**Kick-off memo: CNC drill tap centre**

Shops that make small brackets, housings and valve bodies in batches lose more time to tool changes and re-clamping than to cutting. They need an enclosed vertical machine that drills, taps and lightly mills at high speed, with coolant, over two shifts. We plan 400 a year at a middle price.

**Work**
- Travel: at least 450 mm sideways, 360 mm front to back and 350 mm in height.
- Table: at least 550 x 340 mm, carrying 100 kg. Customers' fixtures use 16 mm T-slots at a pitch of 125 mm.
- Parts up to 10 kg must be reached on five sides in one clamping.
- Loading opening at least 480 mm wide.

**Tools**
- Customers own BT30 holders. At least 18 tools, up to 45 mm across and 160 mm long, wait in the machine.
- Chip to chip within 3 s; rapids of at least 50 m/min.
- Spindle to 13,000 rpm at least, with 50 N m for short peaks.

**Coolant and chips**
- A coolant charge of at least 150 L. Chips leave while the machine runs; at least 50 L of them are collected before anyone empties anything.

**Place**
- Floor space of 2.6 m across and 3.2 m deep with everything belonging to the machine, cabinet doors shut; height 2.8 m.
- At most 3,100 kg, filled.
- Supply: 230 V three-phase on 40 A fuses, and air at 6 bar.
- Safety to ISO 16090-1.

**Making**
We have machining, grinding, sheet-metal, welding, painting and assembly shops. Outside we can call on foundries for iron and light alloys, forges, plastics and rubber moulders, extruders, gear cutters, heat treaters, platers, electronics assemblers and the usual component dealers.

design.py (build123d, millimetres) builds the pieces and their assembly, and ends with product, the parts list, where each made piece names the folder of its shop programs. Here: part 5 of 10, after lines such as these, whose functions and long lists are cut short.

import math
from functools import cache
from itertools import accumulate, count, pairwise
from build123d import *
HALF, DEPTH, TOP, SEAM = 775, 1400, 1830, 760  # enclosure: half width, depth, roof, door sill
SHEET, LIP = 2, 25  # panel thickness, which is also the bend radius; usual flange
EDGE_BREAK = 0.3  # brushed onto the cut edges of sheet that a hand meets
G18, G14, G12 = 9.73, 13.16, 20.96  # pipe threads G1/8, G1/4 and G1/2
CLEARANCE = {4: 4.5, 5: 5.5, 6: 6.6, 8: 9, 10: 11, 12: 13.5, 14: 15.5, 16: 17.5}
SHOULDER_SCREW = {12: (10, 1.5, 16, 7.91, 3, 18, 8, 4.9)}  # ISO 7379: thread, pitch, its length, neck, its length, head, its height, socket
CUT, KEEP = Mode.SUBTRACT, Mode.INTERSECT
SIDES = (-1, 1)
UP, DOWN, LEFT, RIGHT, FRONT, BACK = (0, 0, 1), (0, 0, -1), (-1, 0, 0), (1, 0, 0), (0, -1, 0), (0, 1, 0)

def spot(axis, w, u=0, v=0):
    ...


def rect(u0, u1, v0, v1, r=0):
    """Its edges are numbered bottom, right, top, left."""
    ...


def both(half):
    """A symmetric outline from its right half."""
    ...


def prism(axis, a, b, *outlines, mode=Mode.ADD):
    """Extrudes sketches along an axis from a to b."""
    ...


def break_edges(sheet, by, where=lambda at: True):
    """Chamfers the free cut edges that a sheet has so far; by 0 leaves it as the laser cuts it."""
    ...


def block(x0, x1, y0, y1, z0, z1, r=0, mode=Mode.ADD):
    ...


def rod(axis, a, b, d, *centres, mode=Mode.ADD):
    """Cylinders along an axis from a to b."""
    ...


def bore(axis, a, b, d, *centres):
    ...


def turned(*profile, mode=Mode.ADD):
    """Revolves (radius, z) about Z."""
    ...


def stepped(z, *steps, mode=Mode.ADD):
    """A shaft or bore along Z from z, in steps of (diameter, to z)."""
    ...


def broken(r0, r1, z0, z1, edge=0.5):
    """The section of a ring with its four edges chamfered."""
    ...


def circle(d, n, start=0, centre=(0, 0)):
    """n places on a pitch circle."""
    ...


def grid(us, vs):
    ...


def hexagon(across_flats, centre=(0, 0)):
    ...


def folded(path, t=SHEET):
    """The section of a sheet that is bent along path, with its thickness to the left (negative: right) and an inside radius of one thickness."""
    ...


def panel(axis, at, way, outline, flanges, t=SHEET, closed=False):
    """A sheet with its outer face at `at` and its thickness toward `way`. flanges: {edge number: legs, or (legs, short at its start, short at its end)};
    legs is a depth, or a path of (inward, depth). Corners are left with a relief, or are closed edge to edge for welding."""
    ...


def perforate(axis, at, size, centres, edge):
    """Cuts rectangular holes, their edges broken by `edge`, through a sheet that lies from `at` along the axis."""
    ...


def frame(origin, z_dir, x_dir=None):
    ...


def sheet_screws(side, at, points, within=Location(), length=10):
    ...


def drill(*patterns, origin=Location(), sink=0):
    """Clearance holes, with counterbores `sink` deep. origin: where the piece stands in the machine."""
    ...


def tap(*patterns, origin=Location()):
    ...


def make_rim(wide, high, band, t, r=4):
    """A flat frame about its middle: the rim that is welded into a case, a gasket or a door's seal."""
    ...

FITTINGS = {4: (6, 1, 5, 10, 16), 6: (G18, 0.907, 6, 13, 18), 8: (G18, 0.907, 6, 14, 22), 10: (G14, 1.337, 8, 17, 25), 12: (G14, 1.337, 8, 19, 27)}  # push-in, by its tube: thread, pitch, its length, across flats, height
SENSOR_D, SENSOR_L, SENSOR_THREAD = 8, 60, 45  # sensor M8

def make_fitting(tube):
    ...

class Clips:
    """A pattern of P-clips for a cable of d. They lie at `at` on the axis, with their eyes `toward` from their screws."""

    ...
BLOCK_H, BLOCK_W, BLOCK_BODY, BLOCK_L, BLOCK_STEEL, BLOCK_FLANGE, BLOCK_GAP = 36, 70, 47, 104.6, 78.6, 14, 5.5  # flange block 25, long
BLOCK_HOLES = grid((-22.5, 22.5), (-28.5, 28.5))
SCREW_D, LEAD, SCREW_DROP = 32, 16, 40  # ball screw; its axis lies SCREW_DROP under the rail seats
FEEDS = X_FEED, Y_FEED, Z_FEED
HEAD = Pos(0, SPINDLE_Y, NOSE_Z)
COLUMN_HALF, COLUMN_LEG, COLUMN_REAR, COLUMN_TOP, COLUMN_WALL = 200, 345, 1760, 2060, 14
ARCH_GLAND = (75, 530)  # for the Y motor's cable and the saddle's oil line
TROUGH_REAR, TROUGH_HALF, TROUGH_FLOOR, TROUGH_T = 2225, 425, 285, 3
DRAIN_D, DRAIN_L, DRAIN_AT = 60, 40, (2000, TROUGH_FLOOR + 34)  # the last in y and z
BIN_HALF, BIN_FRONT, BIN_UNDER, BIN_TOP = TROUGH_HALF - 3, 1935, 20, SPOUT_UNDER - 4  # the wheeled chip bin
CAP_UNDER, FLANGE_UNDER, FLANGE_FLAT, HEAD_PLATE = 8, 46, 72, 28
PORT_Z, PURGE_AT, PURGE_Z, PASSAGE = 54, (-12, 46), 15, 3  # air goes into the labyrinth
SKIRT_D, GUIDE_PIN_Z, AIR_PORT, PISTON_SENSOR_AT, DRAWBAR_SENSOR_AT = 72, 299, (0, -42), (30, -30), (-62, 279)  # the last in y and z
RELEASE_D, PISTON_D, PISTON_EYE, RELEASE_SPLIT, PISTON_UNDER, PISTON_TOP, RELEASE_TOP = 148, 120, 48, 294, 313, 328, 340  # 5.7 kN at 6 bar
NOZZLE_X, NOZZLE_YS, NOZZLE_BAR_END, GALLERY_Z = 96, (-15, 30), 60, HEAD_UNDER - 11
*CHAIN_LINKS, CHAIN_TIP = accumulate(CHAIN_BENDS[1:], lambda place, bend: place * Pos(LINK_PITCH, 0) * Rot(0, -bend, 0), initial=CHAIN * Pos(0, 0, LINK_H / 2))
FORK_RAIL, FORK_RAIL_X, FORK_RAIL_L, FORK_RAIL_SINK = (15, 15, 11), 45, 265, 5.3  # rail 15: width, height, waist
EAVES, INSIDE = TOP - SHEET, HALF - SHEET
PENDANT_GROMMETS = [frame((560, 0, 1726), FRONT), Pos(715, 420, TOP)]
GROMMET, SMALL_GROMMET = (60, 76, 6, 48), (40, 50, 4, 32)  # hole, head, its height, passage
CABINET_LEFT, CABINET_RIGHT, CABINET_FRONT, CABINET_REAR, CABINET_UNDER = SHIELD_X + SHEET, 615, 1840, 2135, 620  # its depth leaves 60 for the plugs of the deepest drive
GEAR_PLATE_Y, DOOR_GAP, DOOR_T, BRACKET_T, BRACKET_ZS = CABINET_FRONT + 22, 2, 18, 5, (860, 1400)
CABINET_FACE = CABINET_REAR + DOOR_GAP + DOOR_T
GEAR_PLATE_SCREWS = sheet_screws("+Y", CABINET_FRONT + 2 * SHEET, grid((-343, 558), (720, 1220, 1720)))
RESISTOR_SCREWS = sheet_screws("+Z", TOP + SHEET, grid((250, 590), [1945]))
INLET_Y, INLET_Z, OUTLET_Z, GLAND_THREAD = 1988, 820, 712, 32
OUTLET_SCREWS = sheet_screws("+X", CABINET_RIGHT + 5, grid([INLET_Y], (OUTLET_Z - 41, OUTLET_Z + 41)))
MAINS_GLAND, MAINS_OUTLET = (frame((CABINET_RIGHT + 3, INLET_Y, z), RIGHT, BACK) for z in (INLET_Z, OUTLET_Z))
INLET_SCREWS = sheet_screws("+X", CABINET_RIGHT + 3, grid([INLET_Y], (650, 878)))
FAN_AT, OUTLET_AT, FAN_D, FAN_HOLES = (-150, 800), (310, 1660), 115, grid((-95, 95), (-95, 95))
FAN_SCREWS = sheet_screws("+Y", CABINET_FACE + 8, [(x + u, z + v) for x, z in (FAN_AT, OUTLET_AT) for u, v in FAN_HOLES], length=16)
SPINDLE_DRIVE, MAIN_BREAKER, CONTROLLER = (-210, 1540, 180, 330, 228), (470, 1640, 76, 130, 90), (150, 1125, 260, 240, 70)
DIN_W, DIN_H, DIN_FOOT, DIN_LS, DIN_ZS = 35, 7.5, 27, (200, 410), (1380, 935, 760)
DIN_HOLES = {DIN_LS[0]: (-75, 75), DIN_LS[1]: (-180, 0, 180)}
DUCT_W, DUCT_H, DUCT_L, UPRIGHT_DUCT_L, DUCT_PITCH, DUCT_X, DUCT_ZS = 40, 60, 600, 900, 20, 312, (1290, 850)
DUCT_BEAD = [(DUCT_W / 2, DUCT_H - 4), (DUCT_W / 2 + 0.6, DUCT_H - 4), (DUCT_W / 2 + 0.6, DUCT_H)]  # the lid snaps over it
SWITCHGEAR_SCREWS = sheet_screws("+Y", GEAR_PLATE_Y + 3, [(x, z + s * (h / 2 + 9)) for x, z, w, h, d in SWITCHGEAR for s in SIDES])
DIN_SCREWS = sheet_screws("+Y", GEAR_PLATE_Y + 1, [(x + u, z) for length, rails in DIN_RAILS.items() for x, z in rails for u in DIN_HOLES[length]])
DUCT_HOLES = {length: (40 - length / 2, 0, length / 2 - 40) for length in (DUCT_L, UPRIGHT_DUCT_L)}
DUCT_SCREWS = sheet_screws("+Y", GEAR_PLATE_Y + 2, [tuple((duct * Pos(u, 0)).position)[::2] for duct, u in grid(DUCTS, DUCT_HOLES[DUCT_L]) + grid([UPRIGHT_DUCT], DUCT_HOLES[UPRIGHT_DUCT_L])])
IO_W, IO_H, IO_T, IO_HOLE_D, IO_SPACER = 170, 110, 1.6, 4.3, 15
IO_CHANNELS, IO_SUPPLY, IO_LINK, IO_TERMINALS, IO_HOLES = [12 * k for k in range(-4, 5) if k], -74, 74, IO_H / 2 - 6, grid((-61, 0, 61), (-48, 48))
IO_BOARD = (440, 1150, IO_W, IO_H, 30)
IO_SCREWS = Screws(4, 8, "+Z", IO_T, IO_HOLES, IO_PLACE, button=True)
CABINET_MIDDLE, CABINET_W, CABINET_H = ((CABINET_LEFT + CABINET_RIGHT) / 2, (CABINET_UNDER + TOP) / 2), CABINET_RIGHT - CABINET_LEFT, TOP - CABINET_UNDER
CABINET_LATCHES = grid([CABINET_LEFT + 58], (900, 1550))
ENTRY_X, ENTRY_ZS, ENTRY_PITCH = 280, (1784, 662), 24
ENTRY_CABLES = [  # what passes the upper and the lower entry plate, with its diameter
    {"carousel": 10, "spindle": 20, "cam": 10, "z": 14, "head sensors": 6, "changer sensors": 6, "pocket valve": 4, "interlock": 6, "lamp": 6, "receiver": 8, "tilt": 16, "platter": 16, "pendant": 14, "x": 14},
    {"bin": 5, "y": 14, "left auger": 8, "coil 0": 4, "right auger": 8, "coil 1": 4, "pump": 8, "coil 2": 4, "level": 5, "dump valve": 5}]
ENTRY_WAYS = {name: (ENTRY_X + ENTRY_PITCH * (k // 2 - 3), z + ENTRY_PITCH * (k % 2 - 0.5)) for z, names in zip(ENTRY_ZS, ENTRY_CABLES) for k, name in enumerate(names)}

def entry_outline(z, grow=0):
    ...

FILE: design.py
def make_cable_entry(k):
    """It snaps into the cabinet's wall; a membrane seals and grips each cable."""
    inside = CABINET_FRONT + SHEET
    with BuildPart() as entry:
        for start, end, grow in ((CABINET_FRONT - 8, CABINET_FRONT, 6), (CABINET_FRONT, inside, 0), (inside, inside + 4, 0.6)):
            prism("Y", start, end, entry_outline(ENTRY_ZS[k], grow))
        chamfer(entry.edges().group_by(Axis.Y)[-1], 2)
        for name, d in ENTRY_CABLES[k].items():
            bore("Y", CABINET_FRONT - 8, inside + 4, d, ENTRY_WAYS[name])
    return entry.part


def make_cabinet_rim():
    return make_rim(CABINET_W - 2 * SHEET, CABINET_H - 2 * SHEET, 24, SHEET)


def make_cabinet_seal():
    return make_rim(CABINET_W - 24, CABINET_H - 24, 12, DOOR_GAP + DOOR_T - SHEET)


def make_cabinet_door():
    with BuildPart() as door:
        panel("Y", CABINET_FACE, -1, rect(CABINET_LEFT + 8, CABINET_RIGHT, CABINET_UNDER, TOP), {0: DOOR_T, 1: DOOR_T, 2: DOOR_T, 3: DOOR_T})
        bore("Y", CABINET_FACE - SHEET, CABINET_FACE, 22.3, MAIN_BREAKER[:2], *CABINET_LATCHES)
        prism("Y", CABINET_FACE - SHEET, CABINET_FACE, *[rect(x - 88.5, x + 88.5, z - 88.5, z + 88.5) for x, z in (FAN_AT, OUTLET_AT)], mode=CUT)
        tap(FAN_SCREWS)
    return door.part


def make_filter_fan(fan=0):
    """A louvred grille with a fan of that diameter behind it."""
    with BuildPart() as grille:
        block(-102, 102, -102, 102, 0, 24)
        chamfer(grille.edges().group_by(Axis.Z)[-1], 9.6)
        block(-88, 88, -88, 88, -18, 0)
        if fan:
            block(-fan / 2 - 4, fan / 2 + 4, -fan / 2 - 4, fan / 2 + 4, -105, 0)
            turned(*rect(fan / 5, fan / 2, -105, -14), mode=CUT)
        with Locations((0, 0, 24)), GridLocations(1, 12, 1, 12):
            Box(150.5, 6, 24, mode=CUT)
        bore("Z", 0, 24, CLEARANCE[5], *FAN_HOLES)
        bore("Z", 8, 24, 10.5, *FAN_HOLES)
    return grille.part


def make_gear_plate():
    wall = CABINET_FRONT + SHEET
    with BuildPart() as plate:
        prism("Z", 700, 1745, folded([(-355, wall), (-328, wall), (-328, GEAR_PLATE_Y - SHEET), (543, GEAR_PLATE_Y - SHEET), (543, wall), (570, wall)]))
        drill(GEAR_PLATE_SCREWS)
        tap(SWITCHGEAR_SCREWS, DIN_SCREWS, DUCT_SCREWS)
        bore("Y", wall, GEAR_PLATE_Y, IO_SCREWS.d, *[(IO_BOARD[0] + x, IO_BOARD[1] + z) for x, z in IO_HOLES])
    return plate.part


def make_io_board():
    with BuildPart() as board:
        block(-IO_W / 2, IO_W / 2, -IO_H / 2, IO_H / 2, 0, IO_T)
        bore("Z", 0, IO_T, IO_HOLE_D, *IO_HOLES)
    return board.part


@cache
def make_board_spacer():
    with BuildPart() as spacer:
        prism("Z", -IO_SPACER, 0, hexagon(7))
        rod("Z", -IO_SPACER - 6, -IO_SPACER, 4)
        bore("Z", -9, 0, 4)
    return spacer.part


@cache
def make_switchgear(wide, high, deep):
    """A drive, breaker or relay with its mounting ears and a terminal step at each end."""
    with BuildPart() as unit:
        prism("X", -wide / 2, wide / 2, [(y, z) for z, y in both([(high / 2 + 18, 0), (high / 2 + 18, 3), (high / 2, 3), (high / 2, deep - 18), (high / 2 - 14, deep - 18), (high / 2 - 14, deep)])])
        bore("Y", 0, 3, CLEARANCE[5], (0, high / 2 + 9), (0, -high / 2 - 9))
        bore("Y", deep - 22, deep - 18, 8, *grid([14 * k for k in range(-(wide // 36), wide // 36 + 1)], (7 - high / 2, high / 2 - 7)))
    return unit.part


@cache
def make_drive(wide, high, deep):
    """A drive or controller: heat sink at the back; display, keys, bus sockets and encoder plug in front."""
    top, sink = high / 2 - 24, deep // 4
    with BuildPart() as unit:
        add(make_switchgear(wide, high, deep))
        prism("Z", -high / 2, high / 2, *[rect(x - 3.5, x + 3.5, 6, sink) for x in range(5 - wide // 2, wide // 2, 10)], mode=CUT)
        prism("Y", deep - 1, deep, rect(-24, 24, top - 16, top, 1), mode=CUT)
        rod("Y", deep, deep + 1, 7, *grid((-18, -6, 6, 18), [top - 26]))
        prism("Y", deep - 12, deep, *[rect(x - 6, x + 6, top - 54, top - 42) for x in (-12, 12)], mode=CUT)
        prism("Y", deep - 6, deep, both([(11, top - 76, 2), (13, top - 67, 2)]), mode=CUT)
        prism("Y", deep - 2, deep, *[rect(12 - wide / 2, wide / 2 - 12, z, z + 3) for z in range(22 - high // 2, -high // 6, 8)], mode=CUT)
    return unit.part


def on_plate(x, z, *size, make=make_drive):
    return Pos(x, GEAR_PLATE_Y, z) * make(*size)


@cache
def make_din_rail(length):
    with BuildPart() as rail:
        prism("X", -length / 2, length / 2, [(y, z) for z, y in both([(DIN_FOOT / 2, 0), (DIN_FOOT / 2, DIN_H - 1), (DIN_W / 2, DIN_H - 1), (DIN_W / 2, DIN_H), (DIN_FOOT / 2 - 1, DIN_H), (DIN_FOOT / 2 - 1, 1)])])
        bore("Y", 0, 1, CLEARANCE[5], *grid(DIN_HOLES[length], [0]))
    return rail.part


@cache
def make_rail_unit(wide, high, deep, pitch):
    """It snaps over the rail's lips, and has a row of terminal screws at each end."""
    hook = [(DIN_W / 2, DIN_H), (DIN_W / 2, DIN_H - 1), (DIN_W / 2 - 0.6, DIN_H - 1), (DIN_W / 2 + 0.6, 3), (DIN_W / 2 + 1.5, 3), (DIN_W / 2 + 1.5, DIN_H + 8), (DIN_W / 2 + 3, DIN_H + 8), (DIN_W / 2 + 3, 3)]
    with BuildPart() as unit:
        prism("X", -wide / 2, wide / 2, [(y, z) for z, y in both([*hook, (high / 2, 3), (high / 2, deep - 12), (high / 2 - 14, deep - 12), (high / 2 - 14, deep)])])
        ways = wide // pitch
        bore("Y", deep - 15, deep, 0.6 * pitch, *grid([(k - (ways - 1) / 2) * pitch for k in range(ways)], (7 - high / 2, high / 2 - 7)))
    return unit.part


def on_rail(x, z, *size, pitch=14):
    return Pos(x, GEAR_PLATE_Y, z) * make_rail_unit(*size, pitch)


@cache
def make_duct(length):
    with BuildPart() as duct:
        prism("X", -length / 2, length / 2, both([(DUCT_W / 2, 0), *DUCT_BEAD, (DUCT_W / 2 - 1.5, DUCT_H), (DUCT_W / 2 - 1.5, 2)]))
        prism("Y", -DUCT_W, DUCT_W, *[rect(x - 6, x + 6, 12, DUCT_H) for x in range(-length // 2, length // 2 + 1, DUCT_PITCH)], mode=CUT)
        bore("Z", 0, 2, 6.5, *grid(DUCT_HOLES[length], [0]))
    return duct.part


@cache
def make_duct_lid(length):
    with BuildPart() as lid:
        prism("X", -length / 2, length / 2, both([*DUCT_BEAD[::-1], (DUCT_W / 2 + 0.8, DUCT_H - 7), (DUCT_W / 2 + 1.8, DUCT_H - 7), (DUCT_W / 2 + 1.8, DUCT_H + 1.5)]))
    return lid.part


@cache
def make_earth_stud():
    """The ring lugs lie on its collar, which stays bare."""
    with BuildPart() as stud:
        stepped(0, (20, 2), (6, 12))
    return stud.part


def make_handle_base():
    with BuildPart() as base:
        block(-33, 33, -33, 33, 0, 10, r=6)
        rod("Z", -14, 0, 22)
        stepped(-14, (14, -2), (16.1, 10), mode=CUT)
    return base.part


def make_handle_knob():
    """Its hasp takes a padlock; with the door shut it is coupled to the breaker's shaft."""
    with BuildPart() as knob:
        stepped(-2, (16, 10), (54, 16))
        prism("Y", -7, 7, both([(30, 16), (26, 36, 5)]))
        bore("Y", -7, 7, 8, (14, 26))
    return knob.part


@cache
def make_latch_housing():
    with BuildPart() as housing:
        turned((7.05, -18), (11, -18), (11, 0), (14, 0), (13, 4), (7.05, 4))
    return housing.part


@cache
def make_latch_cam():
    """A square key turns it; the tongue draws the door onto its seal."""
    grip = -DOOR_T - DOOR_GAP - SHEET
    with BuildPart() as cam:
        stepped(grip, (18, -18), (14, -4))
        block(-4, 4, -4, 4, -4, 3)
        block(-10, 45, -9.5, 9.5, grip - 4, grip, r=6)
    return cam.part


def make_braking_resistor():
    with BuildPart() as resistor:
        block(240, 600, 1855, 2035, TOP, TOP + SHEET)
        block(262, 578, 1855, 2035, TOP, TOP + 150)
        block(264, 576, 1857, 2033, TOP + SHEET, TOP + 148, mode=CUT)
        for at in grid([1945], (TOP + 45, TOP + 105)):  # the elements on their tie rods
            rod("X", 260, 580, 36, at)
            prism("X", 254, 586, hexagon(13, at))
        prism("X", 262, 578, *[rect(y - 3, y + 3, z, z + 28) for y in (*range(1867, 1922, 13), *range(1971, 2026, 13)) for z in range(TOP + 12, TOP + 120, 34)], mode=CUT)
        drill(RESISTOR_SCREWS)
    return resistor.part


def make_inlet_panel():
    with BuildPart() as inlet:
        prism("X", CABINET_RIGHT, CABINET_RIGHT + 3, rect(INLET_Y - 40, INLET_Y + 40, 636, 900, 5))
        bore("X", CABINET_RIGHT, CABINET_RIGHT + 3, GLAND_THREAD, (INLET_Y, INLET_Z), (INLET_Y, OUTLET_Z))
        drill(INLET_SCREWS, OUTLET_SCREWS)
    return inlet.part


def make_mains_gland():
    with BuildPart() as gland:
        prism("Z", 0, 6, hexagon(42))
        turned((0, -10), (GLAND_THREAD / 2, -10), (GLAND_THREAD / 2, 6), (20, 6), (20, 28, 8), (0, 28))
        bore("Z", -10, 28, 22)
    return gland.part


def make_mains_outlet():
    with BuildPart() as outlet:
        block(-17, 17, -34, 34, 0, 9, r=3)
        block(-7, 7, -48, 48, 0, 2, r=3)
        rod("Z", -16, 0, GLAND_THREAD - 2)  # its terminals
        drill(OUTLET_SCREWS, origin=MAINS_OUTLET)
        prism("Z", 3, 9, *[rect(u - 1, u + 1, v - 4, v + 4) for u, v in grid((-6, 6), (-16, 22))], mode=CUT)
        bore("Z", 3, 9, 5, (0, -27), (0, 11))
    return outlet.part


@cache
def make_hinge_half(side, hand=1):
    """A weld-on hinge: the half with the pin (-1) or with the socket (1). Both leaves lie on y = 6 x hand."""
    with BuildPart() as half:
        rod("Z", 0, side * 30, 11.6)
        block(side * 2, side * 14, hand * 2, hand * 6, side * 0.5, side * 30)
        if side < 0:
            rod("Z", 0, 20, 6)
        else:
            bore("Z", 0, 22, 6.1)
    return half.part


# ---- Service cabinet behind the right side: coolant filter, lubricator and air
SERVICE_REAR, SERVICE_UNDER, SERVICE_TOP, SERVICE_RIM = 1875, 1000, 1818, HALF - DOOR_T - DOOR_GAP
SERVICE_PLATE_T, PIPE_W, PIPE_IN = 3, 55, 8  # the pipes' height over the plates; how far their threads go in
SERVICE = frame((CABINET_RIGHT + SHEET + SERVICE_PLATE_T, 0, 0), RIGHT, BACK)  # on the plates' face: x is the machine's y, y is up
FILTER_PLATE = [(1422, 1345, 4), (1612, 1345, 4), (1640, 1468, 4), (1640, 1795, 4), (1422, 1795, 4)]
LUBE_PLATE, AIR_PLATE = rect(1646, 1855, 1345, 1795, 4), rect(1422, 1855, 1005, 1337, 4)
PIPE_PITCH, NIPPLES = {6: 1, G18: 0.907, G14: 1.337, G12: 1.814}, (16, 30, 44)  # the nipples' lengths between their threads


def port(d, u, v, way, w=PIPE_W):
    """A unit's threaded port: its size, and its mouth with z outward."""
    return d, frame((u, v, w), way, RIGHT if way == UP else UP)


class Elbow:
    """A street elbow, about the root of its male thread, with the outlet toward x."""

    def __init__(self, male, female, size):
        self.male, self.size = male, size
        self.ports = {"out": port(female, size / 2 + 6, 0, RIGHT, size / 2 + 2)}

    def screwed(self, seat, toward):
        """Where it stands in a port, and its outlet's mouth."""
        place = frame(seat.position, Plane(seat).z_dir, toward)
        return place, mouth(place, self.ports, "out")


def mouth(unit, ports, name):
    return unit * ports[name][1]


FILTER_ELBOW, AIR_ELBOW, VALVE_ELBOW = Elbow(G12, G14, 34), Elbow(G14, G14, 22), Elbow(G14, G18, 18)
FILTER_PORTS = {"in": port(G12, 53, 0, RIGHT), "out": port(G12, -53, 0, LEFT)}
COOLANT_VALVE_PORTS = {"in": port(G14, 0, 32, BACK), "out": port(G14, 0, -32, FRONT)}
SEPARATOR_PORTS = {"in": port(G14, -28, 13, LEFT), "out": port(G14, 0, 34, BACK)}
REGULATOR_PORTS = {"in": port(G14, -25, 0, LEFT), "out": port(G14, 25, 0, RIGHT)}
MANIFOLD_PORTS = {"in": port(G14, -12, 0, LEFT), "lube plate": port(G14, 0, 40, BACK), "pocket": port(G18, 0, -28, UP, PIPE_W + 12), "brakes": port(G14, 12, -56, RIGHT), "air gun": port(G14, 0, -100, FRONT)}
BRAKE_VALVE_PORTS = {"in": port(G14, -20, 0, LEFT), "out": port(G14, 20, 0, RIGHT)}
RELEASE_VALVE_PORTS = {**BRAKE_VALVE_PORTS, "pump": port(G18, -9, -18, FRONT), "purge": port(6, 9, -18, FRONT)}  # the last two are always under pressure
OIL_PUMP_AT, OIL_PUMP_TOP = (-82, 95), 175
OIL_PUMP_PORTS = {"air": port(G18, OIL_PUMP_AT[0], OIL_PUMP_TOP, BACK, OIL_PUMP_AT[1])}
OIL_OUTLETS = (14, 34, 60, 80)  # one for each slide; the last is plugged
LUBRICATOR_PORTS = {k: port(6, u, 88, BACK) for k, u in enumerate(OIL_OUTLETS[:3])}
FILTER_HEAD, LUBE_UNIT, SEPARATOR, FILTER_SEAT = SERVICE * Pos(1540, 1730), SERVICE * Pos(1750, 1490), SERVICE * Pos(1618, 1165), frame((0, -22, 60), FRONT)


def piped(outlet, nipple, ports):
    """Where a unit stands whose inlet is on a nipple in that outlet."""
    return SERVICE * Pos((SERVICE.inverse() * outlet * Pos(0, 0, nipple)).position - ports["in"][1].position)


FILTER_IN, FILTER_OUT = (FILTER_ELBOW.screwed(mouth(FILTER_HEAD, FILTER_PORTS, name), DOWN) for name in FILTER_PORTS)
SEPARATOR_IN, SEPARATOR_OUT = (AIR_ELBOW.screwed(mouth(SEPARATOR, SEPARATOR_PORTS, name), way) for name, way in zip(SEPARATOR_PORTS, (DOWN, BACK)))
REGULATORS = SERVICE * Pos(1720, 1698), piped(SEPARATOR_OUT[1], NIPPLES[1], REGULATOR_PORTS)
REGULATOR_IN, REGULATOR_OUTS = AIR_ELBOW.screwed(mouth(REGULATORS[0], REGULATOR_PORTS, "in"), DOWN), [mouth(unit, REGULATOR_PORTS, "out") for unit in REGULATORS]
COOLANT_VALVE, MANIFOLD = piped(FILTER_OUT[1], NIPPLES[1], COOLANT_VALVE_PORTS), piped(REGULATOR_OUTS[1], NIPPLES[1], MANIFOLD_PORTS)
RELEASE_VALVE, BRAKE_VALVE = piped(REGULATOR_OUTS[0], NIPPLES[2], RELEASE_VALVE_PORTS), piped(mouth(MANIFOLD, MANIFOLD_PORTS, "brakes"), NIPPLES[0], BRAKE_VALVE_PORTS)
RELEASE_OUT, BRAKE_OUT = (VALVE_ELBOW.screwed(mouth(valve, BRAKE_VALVE_PORTS, "out"), way) for valve, way in ((RELEASE_VALVE, DOWN), (BRAKE_VALVE, UP)))
HOSE_ENDS = {  # the tube's size and the seat of its fitting
    **{f"oil {k}": (4, mouth(LUBE_UNIT, LUBRICATOR_PORTS, k)) for k in LUBRICATOR_PORTS}, "purge": (4, mouth(RELEASE_VALVE, RELEASE_VALVE_PORTS, "purge")),
    "to pump": (6, mouth(RELEASE_VALVE, RELEASE_VALVE_PORTS, "pump")), "pump": (6, mouth(LUBE_UNIT, OIL_PUMP_PORTS, "air")), "pocket": (6, mouth(MANIFOLD, MANIFOLD_PORTS, "pocket")), "brakes": (6, BRAKE_OUT[1]),
    "release": (8, RELEASE_OUT[1]), "nozzles": (10, mouth(COOLANT_VALVE, COOLANT_VALVE_PORTS, "out")), "to lube plate": (10, mouth(MANIFOLD, MANIFOLD_PORTS, "lube plate")), "lube plate": (10, REGULATOR_IN[1]),
    "filter": (12, FILTER_IN[1]), "separator": (12, SEPARATOR_IN[1]), "air gun": (12, mouth(MANIFOLD, MANIFOLD_PORTS, "air gun"))}
SERVICE_UNITS = [FILTER_HEAD, COOLANT_VALVE, LUBE_UNIT, REGULATORS[0], RELEASE_VALVE, SEPARATOR, REGULATORS[1], BRAKE_VALVE]
EAR_HOLES, DUMP_VALVE_HOLES = grid((-28, 28), [46]), grid((-14, 14), [46])
SERVICE_FRONT_SCREWS = sheet_screws("+Y", DEPTH + SHEET, grid([738], (1060, 1410, 1760)))
SERVICE_REAR_SCREWS = sheet_screws("+X", CABINET_RIGHT + SHEET, grid([1862], (1060, 1410, 1760)))
SERVICE_PLATE_SCREWS = sheet_screws("+Z", 0, [(plate[k][0] + u, plate[k][1] + v) for plate in (FILTER_PLATE, LUBE_PLATE, AIR_PLATE) for k, u, v in ((0, 20, 10), (1, -20, 10), (-2, -20, -14), (-1, 20, -14))], SERVICE)
SERVICE_UNIT_SCREWS = sheet_screws("+Z", 3, [(unit.position.Y + u, unit.position.Z + v) for unit in SERVICE_UNITS for u, v in EAR_HOLES], SERVICE)
VALVE_COVER_SCREWS = sheet_screws("+X", CABINET_RIGHT + SHEET, grid([1908], (700, 950)))
DUMP_VALVE = frame((CABINET_RIGHT, 1868, 830), RIGHT, BACK)  # behind the valve cover
DUMP_VALVE_SCREWS = sheet_screws("+Z", 3, DUMP_VALVE_HOLES, DUMP_VALVE)
SERVICE_HINGES = [frame((SERVICE_RIM + DOOR_GAP / 2, SERVICE_REAR + 6, z), UP, RIGHT) for z in (1120, 1700)]
SERVICE_GLANDS, SERVICE_LATCH = grid([680], (1390, 1570)), (DEPTH + 52, 1200)
SERVICE_VENTS, TIE_HOLES = ((1022, 1070), (1200, 1556), (1695, 1735), (1748, 1794)), [*grid((1440, 1610, 1631), [1528]), *grid([1474], (1545, 1578))]
GROMMETS = [frame(spot("Y", COLUMN_REAR + SHEET, *ARCH_GLAND), BACK), *[frame(spot("Y", DEPTH, *at), FRONT) for at in SERVICE_GLANDS], *PENDANT_GROMMETS]
BUFFER, DOOR_BUFFERS, VALVE_COVER_FACE, VALVE_COVER_BUFFERS = (7, 13, 1.8), grid([DEPTH + 13], range(1015, SERVICE_TOP, 260)), 700, grid([1783], (676, 864))
LATCHES = [*[frame(spot("Y", CABINET_FACE, *at), BACK, LEFT) for at in CABINET_LATCHES], frame((HALF, *SERVICE_LATCH), RIGHT, FRONT)]


def make_latch_keeper():
    with BuildPart() as keeper:
        prism("X", SERVICE_RIM - SHEET, SERVICE_RIM, rect(DEPTH + SHEET, DEPTH + 22, SERVICE_UNDER + 5, SERVICE_TOP - 6))
        bore("X", SERVICE_RIM - SHEET, SERVICE_RIM, BUFFER[0], *DOOR_BUFFERS)
    return keeper.part


def make_service_cabinet(edge=EDGE_BREAK):
    deep = SERVICE_RIM - CABINET_RIGHT
    with BuildPart() as cabinet:
        panel("X", CABINET_RIGHT, 1, rect(DEPTH, SERVICE_REAR, SERVICE_UNDER, SERVICE_TOP), {1: deep, 2: deep, 3: deep})
        bore("Y", DEPTH, DEPTH + SHEET, SMALL_GROMMET[0], *SERVICE_GLANDS)  # hoses to the column
        prism("Y", SERVICE_REAR - SHEET, SERVICE_REAR, *[rect(722, 730, z0, z1, 4) for z0, z1 in SERVICE_VENTS], mode=CUT)
        drill(SERVICE_FRONT_SCREWS, SERVICE_REAR_SCREWS, SERVICE_UNIT_SCREWS)
        tap(SERVICE_PLATE_SCREWS)
        break_edges(cabinet, edge)
    return cabinet.part


def make_service_door(edge=EDGE_BREAK):
    with BuildPart() as door:
        panel("X", HALF, -1, rect(DEPTH + 3, SERVICE_REAR, SERVICE_UNDER, SERVICE_TOP), {0: DOOR_T, 1: DOOR_T, 2: DOOR_T, 3: DOOR_T})
        bore("X", INSIDE, HALF, 22.3, SERVICE_LATCH)
        bore("X", INSIDE, HALF, 60, *[(unit.position.Y, unit.position.Z) for unit in REGULATORS])  # the gauges and the oil level are read through it
        prism("X", INSIDE, HALF, *[rect(y - 12, y + 12, 1300, 1490, 12) for y in (1690, 1790)], mode=CUT)
        break_edges(door, edge)
    return door.part


def make_service_plate(outline):
    with BuildPart() as plate:
        prism("Z", -SERVICE_PLATE_T, 0, outline)
        drill(SERVICE_PLATE_SCREWS, origin=SERVICE)
        tap(SERVICE_UNIT_SCREWS, origin=SERVICE)
        bore("Z", -SERVICE_PLATE_T, 0, 6, *TIE_HOLES)  # for the hoses' ties
    return plate.part


def wall_ear(holes=EAR_HOLES):
    """The bracket of a unit in the service cabinet."""
    half, level = holes[1]
    prism("Z", 0, 3, both([(16, -10, 3), (16, level - 22), (half + 8, level - 8, 3), (half + 8, level + 8, 3)]))
    bore("Z", 0, 3, CLEARANCE[5], *holes)


def passages(ports):
    """The ports of a unit, each drilled on to its middle."""
    for size, place in ports.values():
        with Locations(place):
            stepped(-max(PIPE_IN + 3, place.position.dot(Plane(place).z_dir) - PIPE_W * Plane(place).z_dir.Z), (round(size / 2), -PIPE_IN - 1), (size, 0), mode=CUT)


def upright(*profile, at=(0, PIPE_W)):
    """Revolves (radius, height) about a unit's upright axis."""
    with Locations(frame(spot("Y", 0, *at), BACK)):
        turned(*profile)


@cache
def make_elbow(kind):
    half, (female, outlet) = kind.size / 2, kind.ports["out"]
    with BuildPart() as elbow:
        stepped(-PIPE_IN, (kind.male, 2))
        prism("Y", -half, half, [(-half, 2), (half, 2), (half, kind.size + 2), (-half, kind.size + 2, half / 2)])
        with Locations(outlet):
            rod("Z", -6, 0, kind.size - 1)
            stepped(-half - 6, (5, -PIPE_IN - 1), (female, 0), mode=CUT)
        bore("Z", -PIPE_IN, half + 6, 8)
    return elbow.part


@cache
def make_nipple(length):
    with BuildPart() as nipple:
        turned(*broken(4, G14 / 2, -PIPE_IN, length + PIPE_IN))
        prism("Z", length / 2 - 3, length / 2 + 3, hexagon(17))
        bore("Z", 0, length, 8)
    return nipple.part


TUBE_ENDS = {**HOSE_ENDS, "Cartridge": (4, HEAD * frame((PURGE_AT[0], FLANGE_FLAT, PORT_Z), BACK)), "Release": (8, HEAD * Pos(*AIR_PORT, RELEASE_TOP)),
             "Coolant": (10, HEAD * frame((NOZZLE_X, NOZZLE_BAR_END, GALLERY_Z), BACK))}


def tube_fittings(tube):
    return [seat * make_fitting(tube) for size, seat in TUBE_ENDS.values() if size == tube]


def make_air_manifold():
    with BuildPart() as manifold:
        prism("Y", -100, 40, rect(-12, 12, PIPE_W - 12, PIPE_W + 12, 2))
        bore("Y", -100, 40, 10, (0, PIPE_W))
        passages(MANIFOLD_PORTS)
    return manifold.part


def make_coolant_filter():
    with BuildPart() as unit:
        wall_ear()
        block(-30, 30, -10, 22, 3, 40, r=4)
        upright((0, -22), (46, -22), (46, -12, 3), (36, 22, 8), (0, 22), at=(0, FILTER_SEAT.position.Z))
        rod("X", -53, 53, 32, (0, PIPE_W))
        for size, place in FILTER_PORTS.values():
            with Locations(place):
                bore("Z", -2 * PIPE_IN, 0, size)
    return unit.part


def make_filter_can():
    with BuildPart() as can:
        turned((0, 0), (48.5, 0, 2), (48.5, 7, 1), (47, 7), (47, 188, 12), (0, 188))
    return can.part


def make_coolant_valve():
    with BuildPart() as unit:
        wall_ear()
        block(-14, 14, -16, 16, 3, 68, r=3)
        prism("Y", -32, 32, hexagon(21, (0, PIPE_W)))
        passages(COOLANT_VALVE_PORTS)
    return unit.part


def make_coolant_coil():
    with BuildPart() as coil:
        turned((0, 68), (18, 68), (18, 98, 3), (0, 98))
        prism("Z", 98, 103, hexagon(13))
        rod("X", -28, 0, 10, (0, 82))
    return coil.part


def make_lubricator():
    with BuildPart() as unit:
        wall_ear()
        prism("Y", -32, 10, rect(-102, 102, 3, 122, 12))
    return unit.part


def make_metering_bank():
    """Two blocks, each with two piston valves and their setting screws."""
    with BuildPart() as bank:
        for us in (OIL_OUTLETS[:2], OIL_OUTLETS[2:]):
            block(us[0] - 11, us[1] + 11, 16, 88, 35, 80, r=2)
            block(us[0] - 4, us[1] + 4, 38, 64, 72, 80, r=3, mode=CUT)
            rod("Z", 80, 84, 9, *grid(us, (27, 76)))
            prism("Z", 81, 84, *[hexagon(4, at) for at in grid(us, (27, 76))], mode=CUT)
        bore("Y", 80, 88, 6, *grid(OIL_OUTLETS[:3], [PIPE_W]))
        prism("Y", 88, 93, hexagon(10, (OIL_OUTLETS[3], PIPE_W)))
        block(0, 94, 10, 16, 30, 85)
    return bank.part


def make_oil_pump():
    with BuildPart() as pump:
        upright((0, 10), (16, 10), (16, 42), (13, 44), (13, OIL_PUMP_TOP - 14), (14, OIL_PUMP_TOP - 14), (14, OIL_PUMP_TOP, 2), (G18 / 2, OIL_PUMP_TOP), (G18 / 2, OIL_PUMP_TOP - 9), (0, OIL_PUMP_TOP - 9), at=OIL_PUMP_AT)
    return pump.part


def make_filler_cap():
    with BuildPart() as cap:
        upright((0, 10), (18, 10), (18, 14), (13, 16), (13, 54), (19, 54), (19, 68, 3), (0, 68), at=(-24, 92))
    return cap.part


def make_oil_tank():
    with BuildPart() as tank:
        prism("Y", -128, -32, rect(-99, 99, 6, 119, 10))
        prism("Y", -125, -32, rect(-96, 96, 9, 116, 7), mode=CUT)
    return tank.part


@cache
def make_regulator():
    with BuildPart() as unit:
        wall_ear()
        block(-25, 25, -25, 28, 3, 82, r=5)
        upright((0, -128), (4, -128), (4, -120), (7, -120), (8, -108), (19, -98, 6), (20, -36), (23, -36), (23, -25), (20, 28), (18, 44), (0, 44))
        rod("Z", 82, 90, 14)
        passages(REGULATOR_PORTS)
    return unit.part


@cache
def make_regulator_knob(top):
    with BuildPart() as knob:
        upright((0, 44), (17, 44), (17, 50), (15, 52), (15, top, 3), (0, top))
        bore("Y", 54, top, 4, *circle(32, 12, centre=(0, PIPE_W)))
    return knob.part


@cache
def make_gauge():
    with BuildPart() as gauge:
        turned((0, 90), (24, 90, 3), (24, 110, 1), (21, 110), (21, 108), (0, 108))
        with Locations(Rot(0, 0, -40)):
            block(-1, 1, -6, 15, 108, 109)
        rod("Z", 108, 109.5, 5)
        with PolarLocations(0, 11, -45, 270, endpoint=True):
            block(16, 20, -0.4, 0.4, 107.7, 108, mode=CUT)
    return gauge.part


def make_air_valve(ports):
    with BuildPart() as unit:
        wall_ear()
        block(-20, 20, -18, 18, 3, 72, r=2)
        rod("Z", 72, 75, 9)  # hand override
        passages(ports)
    return unit.part


@cache
def make_valve_coil():
    with BuildPart() as coil:
        prism("Y", 18, 54, rect(-15, 15, PIPE_W - 15, PIPE_W + 15, 4))
        prism("Y", 54, 60, hexagon(13, (0, PIPE_W)))
        block(-14, 14, 22, 50, PIPE_W + 15, PIPE_W + 42, r=3)  # plug
        rod("X", 14, 28, 12, (36, PIPE_W + 30))
    return coil.part


def make_water_separator():
    with BuildPart() as unit:
        wall_ear()
        block(-15, 15, -8, 26, 3, 45)
        upright((0, -113), (4, -113), (4, -104), (24, -104, 5), (24, -62), (21, -60), (21, -4), (24, -4), (24, 28, 4), (10, 28), (10, 34), (0, 34))
        rod("X", -28, 0, 20, (13, PIPE_W))
        passages(SEPARATOR_PORTS)
    return unit.part


def make_dump_valve():
    with BuildPart() as unit:
        wall_ear(DUMP_VALVE_HOLES)
        block(-20, 20, -40, 22, 3, 60, r=4)
        rod("Y", -58, 34, 18, (0, 40))
        block(-62, -20, -12, 18, 22, 52)  # solenoid
        rod("X", -56, -20, 20, (-26, 37))  # pressure switch
    return unit.part


def make_valve_cover():
    with BuildPart() as cover:
        prism("Z", 664, SERVICE_UNDER - 4, folded([(CABINET_RIGHT + SHEET, 1748), (VALVE_COVER_FACE, 1748), (VALVE_COVER_FACE, 1894), (CABINET_RIGHT + SHEET, 1894), (CABINET_RIGHT + SHEET, 1922)]))
        bore("X", VALVE_COVER_FACE - SHEET, VALVE_COVER_FACE, BUFFER[0], *VALVE_COVER_BUFFERS)
        drill(VALVE_COVER_SCREWS)
    return cover.part


# ---- Coolant tank, about the middle of its front on the floor
TANK = Pos(1035, 268, 0) * Rot(0, 0, 5)
TANK_HALF, TANK_L, TANK_UNDER, TANK_TOP, TANK_WING, TANK_WING_Z = 362, 1500, 20, 222, 505, 125
BASKET_L, BASKET_DEEP = 490, 78
CASTOR_H = 100
TANK_BAFFLES = (505, 850, 1180)
CASTORS = [TANK * Pos(s * (TANK_HALF + 32), y, CASTOR_H) * Rot(0, 0, 90 - 90 * s) for s, y in grid(SIDES, (90, TANK_BAFFLES[-1]))]
CASTORS += [Pos(s * (BIN_HALF + 32), y, CASTOR_H) * Rot(0, 0, 90 - 90 * s) for s, y in grid(SIDES, (BIN_FRONT + 35, TROUGH_REAR - 35))]
PUMP_AT, PUMP_BOLTS = (120, 1330), 115
CHUTE_Y, CHUTE_W = 560, 200
LID_TOP = TANK_TOP + SHEET
TANK_LID_SCREWS = sheet_screws("+Z", LID_TOP, grid((13 - TANK_HALF, TANK_HALF - 13), (520, 1000, 1470)), TANK)
PUMP_SCREWS = sheet_screws("+Z", LID_TOP + 8, circle(PUMP_BOLTS, 4, 45, PUMP_AT), TANK, 16)
CHUTE_SCREWS = sheet_screws("+Z", LID_TOP + SHEET, [(10, CHUTE_Y - 14), (150, CHUTE_Y - 14)], TANK)
STRAINER_AT = (250, 640)
PUMP, STRAINER = TANK * Pos(*PUMP_AT, LID_TOP), TANK * Pos(*STRAINER_AT, LID_TOP)
STRAINER_SCREWS = sheet_screws("+Z", LID_TOP + 3, circle(110, 2, 90, STRAINER_AT), TANK)
DRAIN_X, LEVEL_SWITCH_AT = -270, (270, 1420)  # the drain hose lies along the lid and ends over the basket
LEVEL_SWITCH = TANK * Pos(*LEVEL_SWITCH_AT, LID_TOP)
LEVEL_SWITCH_SCREWS = sheet_screws("+Z", 3, circle(56, 2), LEVEL_SWITCH)
DRAIN_CLIP = Clips(DRAIN_D + 6, "+Z", LID_TOP, [(DRAIN_X - 41, BASKET_L + 70)], RIGHT, TANK)


def make_tank():
    with BuildPart() as tank:
        prism("Y", SHEET, TANK_L - SHEET, folded(both([(TANK_HALF - LIP, TANK_TOP), (TANK_HALF, TANK_TOP), (TANK_HALF, TANK_UNDER)]), -SHEET))
        tap(TANK_LID_SCREWS, origin=TANK)
    return tank.part


def make_tank_front(edge=EDGE_BREAK):
    with BuildPart() as end:  # its wings fend for the castors
        prism("Y", 0, SHEET, both([(TANK_HALF + 8, TANK_UNDER), (TANK_WING, TANK_WING_Z, 6), (TANK_HALF, TANK_TOP)]))
        break_edges(end, edge)
    return end.part


def make_tank_back():
    with BuildPart() as end:
        prism("Y", TANK_L - SHEET, TANK_L, rect(-TANK_HALF, TANK_HALF, TANK_UNDER, TANK_TOP, 4))
    return end.part


@cache
def make_tank_baffle():
    """It ties floor and walls together and carries the lid."""
    floor, wall, lip = TANK_UNDER + SHEET, TANK_HALF - SHEET, TANK_TOP - SHEET
    with BuildPart() as baffle:
        prism("Y", 0, SHEET, both([(wall - 20, floor), (wall, floor + 20), (wall, lip - 5), (wall - 5, lip), (wall - LIP, lip), (wall - LIP - 4, TANK_TOP)]))
        prism("Y", 0, SHEET, *[rect(x - 80, x + 80, floor + 30, lip - 45, 25) for x in (-220, 0, 220)], mode=CUT)
    return baffle.part


def make_tank_screen():
    """It keeps the fines that pass the basket, and what floats, out of the pump's corner."""
    floor, wall, front, back = TANK_UNDER + SHEET, TANK_HALF - SHEET, 1200, TANK_L - SHEET
    with BuildPart() as screen:
        prism("Z", floor, TANK_TOP - 12, folded([(0, back), (0, front), (wall, front)]))
        block(wall - 5, wall, front, front + SHEET, floor, floor + 5, mode=CUT)  # clears the tank's bend
        prism("Y", front, front + SHEET, *[rect(x - 1.5, x + 1.5, floor + 30, floor + 110) for x in range(20, wall - 15, 10)], mode=CUT)
        prism("X", 0, SHEET, *[rect(y - 1.5, y + 1.5, floor + 30, floor + 110) for y in range(front + 20, back - 15, 10)], mode=CUT)
    return screen.part

def make_level_switch():
    with BuildPart() as switch:
        block(-36, 36, -20, 20, 0, 3, r=8)
        stepped(-150, (12, -146), (8, -140), (28, -112), (8, 0), (30, 26))  # stop, float, stem and head
        rod("Y", 0, 26, 12, (0, 16))
        drill(LEVEL_SWITCH_SCREWS, origin=LEVEL_SWITCH)
    return switch.part


def make_tank_handle(edge=EDGE_BREAK):
    with BuildPart() as handle:
        prism("X", -325, 300, folded([(0, 160), (0, 188), (-32, 188), (-32, 174)]))
        break_edges(handle, edge)
    return handle.part


@cache
def make_castor_bracket():
    """About the castor's stem; the tank's wall lies on -x."""
    with BuildPart() as bracket:
        prism("Y", -30, 30, folded([(22, 0), (-32, 0), (-32, 50)], -5))
        bore("Z", 0, 5, 10)
    return bracket.part


@cache
def make_castor():
    with BuildPart() as castor:
        rod("X", -12, 12, 75, (0, 37.5 - CASTOR_H))
        prism("X", -17, 17, both([(10, 28 - CASTOR_H, 6), (24, -20), (24, 0)]))
        rod("Z", 0, 15, 10)
    return castor.part


def make_basket(edge=EDGE_BREAK):
    half, floor = TANK_HALF - LIP - 3, LID_TOP - BASKET_DEEP
    hung = [(0, BASKET_DEEP - SHEET), (-LIP, BASKET_DEEP - SHEET)]
    rows = range(floor + 19, floor + 60, 18)
    with BuildPart() as basket:
        panel("Z", floor, 1, rect(-half, half, 6, BASKET_L), {0: (hung, 5, 5), 1: hung, 2: BASKET_DEEP, 3: hung})
        prism("Z", TANK_TOP, LID_TOP, *[rect(s * 215, s * half, -LIP, 0) for s in SIDES], mode=CUT)  # the front lip is its handle
        break_edges(basket, edge)
        perforate("Y", BASKET_L - SHEET, (16, 14), grid(range(-300, 301, 20), rows), edge)
        for x in (-half, half - SHEET):
            perforate("X", x, (16, 14), grid(range(28, BASKET_L - 20, 20), rows), edge)
        perforate("Z", floor, (3, 200), grid(range(-300, 301, 20), (135, 360)), edge)
    return basket.part


def make_tank_lid(edge=EDGE_BREAK):
    with BuildPart() as lid:
        block(-TANK_HALF, TANK_HALF, BASKET_L + 4, TANK_L, TANK_TOP, LID_TOP, r=4)
        bore("Z", TANK_TOP, LID_TOP, 100, PUMP_AT)
        bore("Z", TANK_TOP, LID_TOP, 32, LEVEL_SWITCH_AT)
        drill(TANK_LID_SCREWS, origin=TANK)
        tap(PUMP_SCREWS, CHUTE_SCREWS, STRAINER_SCREWS, LEVEL_SWITCH_SCREWS, DRAIN_CLIP.screws, origin=TANK)
        break_edges(lid, edge)
    return lid.part


def make_coolant_pump():
    with BuildPart() as pump:
        stepped(-170, (96, -30), (70, 0), (130, 8), (84, 60), (138, 270))
        rod("X", -70, 0, 36, (0, 32))
        block(-35, 35, 55, 95, 100, 170, r=5)
        bore("Z", 0, 8, 7, *circle(PUMP_BOLTS, 4, 45))
    return pump.part


def make_chip_chute():
    foot = LID_TOP + SHEET
    with BuildPart() as chute:
        panel("Y", CHUTE_Y, 1, [(-25, foot), (178, foot), (178, 290), (371, 362), (300, 471), (-25, 262)], {0: -LIP, 3: CHUTE_W, 4: CHUTE_W})  # its two deep flanges meet square
        drill(CHUTE_SCREWS, origin=TANK)
    return chute.part


def make_chute_leg():
    with BuildPart() as leg:
        prism("Y", CHUTE_Y + SHEET, CHUTE_Y + 2 * SHEET, [(350, LID_TOP), (420, LID_TOP), (348, 366), (300, 350)])
    return leg.part


def make_line_strainer():
    with BuildPart() as strainer:
        block(-30, 30, -65, 65, 0, 3, r=5)
        turned((0, 3), (42, 3), (42, 62, 8), (0, 62))
        rod("X", -58, 58, 26, (0, 36))
        bore("Z", 0, 3, CLEARANCE[5], *circle(110, 2, 90))
    return strainer.part


# ---- Materials, finishes and bought units
IRON, DC01, S235, C45, ALLOY = "cast iron", "steel DC01", "mild steel S235", "steel C45", "alloy steel 42CrMo4"
NITRIDING, CASE_STEEL, GALVANISED = "nitriding steel 31CrMoV9", "case-hardening steel 20MnCr5", "galvanised steel DX51D"
STAINLESS, ALUMINIUM, TOOLING_PLATE, MOTOR = "stainless steel 304", "aluminium 6061-T6", "aluminium tooling plate", "aluminium and steel"
PALE, DARK, CREAM, BLACK = "#dcdcd6 paint", "#4d504d paint", "#eadfbe paint", "black paint"
GROUND, BRUSHED, BLACKENED, ZINC = "ground steel", "stainless steel", "blackened steel", "zinc steel"
THRUST = "angular contact bearing for ball screws, 25 x 62 x 15, 60 deg, 28 kN"
TAIL = "free screw support BF25, block 106 x 80, axis 48 high"
B7010, B7008 = "angular contact bearing 7010, 50 x 80 x 16, 15 deg, P4, greased, non-contact seals", "angular contact bearing 7008, 40 x 68 x 15, 15 deg, P4, greased, non-contact seals"
COUPLING, SPINDLE_COUPLING = "jaw coupling 24, 55 x 78, bores 19 and 24, 60 N m", "balanced spindle jaw coupling 24, 55 x 78, clamp hub 34 and keyed hub 28, 75 N m"
SERVO = "AC servo motor 130 flange, 3 kW, 14.3 N m, 2000 rpm, 4000 rpm top, absolute encoder"
BRAKE_SERVO = "AC servo motor 130 flange, 3.8 kW, 18 N m, 2000 rpm, 4000 rpm top, absolute encoder, brake 24 N m"
SPINDLE_MOTOR = "inline spindle motor 11.2 kW, 62 N m peak, 15000 rpm, encoder, fan"
CAROUSEL_DRIVE = "AC servo motor 0.75 kW with encoder, brake and planetary reducer 50:1, flange output 100 N m"
CAM_DRIVE, AUGER_DRIVE = "AC servo motor 0.4 kW with encoder, brake and sealed worm gearbox 40:1, shaft 20", "worm gear motor 120 W, 20 rpm, shaft 20"
AIR_CYLINDER = "round air cylinder 25 x 200, adjustable cushions at both ends, magnetic piston, 295 N at 6 bar"
FORK_GUIDEWAY = f"profile rail and carriage 15, flanged, {FORK_RAIL_L} long, 11.4 kN"
ROTARY = "tilting rotary table 140, two servo motors with encoders, worm gearboxes 60:1 and air brakes"
DRAG_CHAIN = f"drag chain 25 x 57 inside, bend radius 100, {len(CHAIN_LINKS)} links with end brackets"
TOOL = "BT30 collet holder with pull stud and drill"
CONTROL_PANEL, HANDWHEEL = "CNC control panel 15 inch, keys below, 24 V", "handwheel encoder 100 pulses, 22 mm stem"
EMERGENCY_STOP = "emergency stop switch for a 22 hole, mushroom 40, turn to release, two NC blocks"
BREAKER, DOOR_HANDLE = "main breaker 3-pole 40 A with door coupling shaft", "lockable red and yellow door handle for a main breaker, 22 mm hole"
LATCH, DUCT = "quarter-turn latch M22, square 8, cam 45, grip 22", "slotted wire duct 40 x 60 with lid, {} long"
HINGE, LEFT_HINGE = "weld-on lift-off hinge 12 x 60, right hand", "weld-on lift-off hinge 12 x 60, left hand"
FILTER, LUBRICATOR, REGULATOR = "spin-on coolant filter G1/2", "air-driven lubricator with pneumatic timer, four outlets, 2 L tank", "air filter-regulator G1/4 with gauge"
COOLANT_SOLENOID, BRAKE_SOLENOID, RELEASE_SOLENOID = (f"solenoid valve {kind}, 24 V 5 W" for kind in ("2/2 G1/4 for coolant", "3/2 G1/4", "3/2 G1/4 with two supply taps"))
FLOOD_LAMP, RECEIVER, SIGNAL_LAMP = "machine flood lamp LED 24 V 30 W, IP67", "optical probe receiver 24 V", "beacon LED 24 V, 22 mm stem"
COARSE = {4: 0.7, 5: 0.8, 6: 1, 8: 1.25}


def made(material, finish, **more):
    return {"material": material, "finish": finish, **more}


def bought(name, material, finish, grams, **more):
    return {"bought": name, "material": material, "finish": finish, "grams": grams, **more}


def thread(d, pitch, start, end, male=False):
    return {"male": male, "d": d, "pitch": pitch, "from": list(start), "to": list(end)}


def tapped(screws, origin, grip):
    """The threads that a pattern of screws takes in a bought unit."""
    return [thread(screws.d, COARSE[screws.d], *[(origin.inverse() * place * Pos(0, 0, -z)).position for z in (grip, screws.length + 1)]) for place in screws.places]


def guide(feed):
    return f"profile rail and carriage 25, long flanged, {feed.rail} long, 32.7 kN"


def ball_screw(feed):
    return f"ball screw and nut {SCREW_D} x {LEAD}, ground, thread {feed.thread:.0f}, 42 kN"


def lock_nut(d, outside, width, grams):
    return bought(f"precision lock nut M{d} x 1.5, {outside} x {width}, radial screws", ALLOY, BLACKENED, grams, threads=[thread(d, 1.5, (0, 0, 0), (0, 0, width))])


def shoulder_screw(d, length, grams):
    m, pitch, thread_l, neck, neck_l = SHOULDER_SCREW[d][:5]
    return bought(f"shoulder screw {d} x {length}, M{m}, ISO 7379, 12.9", "alloy steel 12.9", BLACKENED, grams, threads=[thread(m, pitch, (0, 0, -neck_l), (0, 0, -thread_l), True)])


def fitting(tube):
    d, pitch, length, *_ = FITTINGS[tube]
    port = {G18: "G1/8", G14: "G1/4"}.get(d, f"M{d}")
    return bought(f"straight push-in fitting {port} for tube {tube}", "brass", "nickel", 2 * tube, threads=[thread(d, pitch, (0, 0, 0), (0, 0, -length), True)])


def ported(name, material, finish, grams, ports, *more):
    """A bought unit with the threads of its ports."""
    return bought(name, material, finish, grams, threads=[*[thread(d, PIPE_PITCH[d], place.position, (place * Pos(0, 0, -PIPE_IN)).position) for d, place in ports.values()], *more])


def pipe_end(d, start, way):
    return thread(d, PIPE_PITCH[d], (0, 0, start), (0, 0, start + way * PIPE_IN), True)


def elbow(sizes, grams, kind):
    return ported(f"street elbow {sizes}", "brass", "brass", grams, kind.ports, pipe_end(kind.male, 0, -1))


def nipple(length):
    return ported(f"hexagon nipple G1/4 x {length + 2 * PIPE_IN}", "brass", "brass", length + 10, {}, pipe_end(G14, 0, -1), pipe_end(G14, length, 1))


def sensor(grip):
    return bought(f"inductive sensor M8 x 1, PNP, 24 V, lock nut set at {grip}", "brass", "nickel", 18, threads=[thread(SENSOR_D, 1, (0, 0, 0), (0, 0, -grip), True)])


def device(name, finish):
    return bought(name, "PA6", finish, 45, threads=[thread(22, 1.5, (0, 0, -14), (0, 0, 0), True)])


def switchgear(name, grams):
    return bought(name, "PC-ABS V0, copper and aluminium", "grey plastic", grams)


BLOCK_THREADS = [thread(8, 1.25, (x, y, BLOCK_H), (x, y, BLOCK_H - BLOCK_FLANGE)) for x, y in BLOCK_HOLES]
SENSOR_BOX = bought("sensor junction box, 4 x M8, 24 V, IP67", "PBT-GF30", "black plastic", 70)
OIL_PLUG_THREAD = [thread(12, 1.5, (0, 0, 0), (0, 0, -9), True)]
GLAZING_STRIP = bought("glazing strip, angle 17 x 8 for a pane of 6, 1770 long, bed 2.5 squeezed to 2", "rubber NBR", "black rubber", 115)
CAM_ROLLER = bought("stud cam roller 16 x 11 on needles, M6 x 9", "bearing steel", GROUND, 17, threads=[thread(6, 1, (0, 0, 0), (0, 0, -9), True)])
FIXING_RING = bought("fixing ring M22 x 1.5", "PA6", "grey plastic", 4, threads=[thread(22, 1.5, (0, 0, -8), (0, 0, -2))])


def in_feeds(use, pattern):
    return {f"{a} {use}": getattr(feed, pattern) for a, feed in zip("XYZ", FEEDS)}
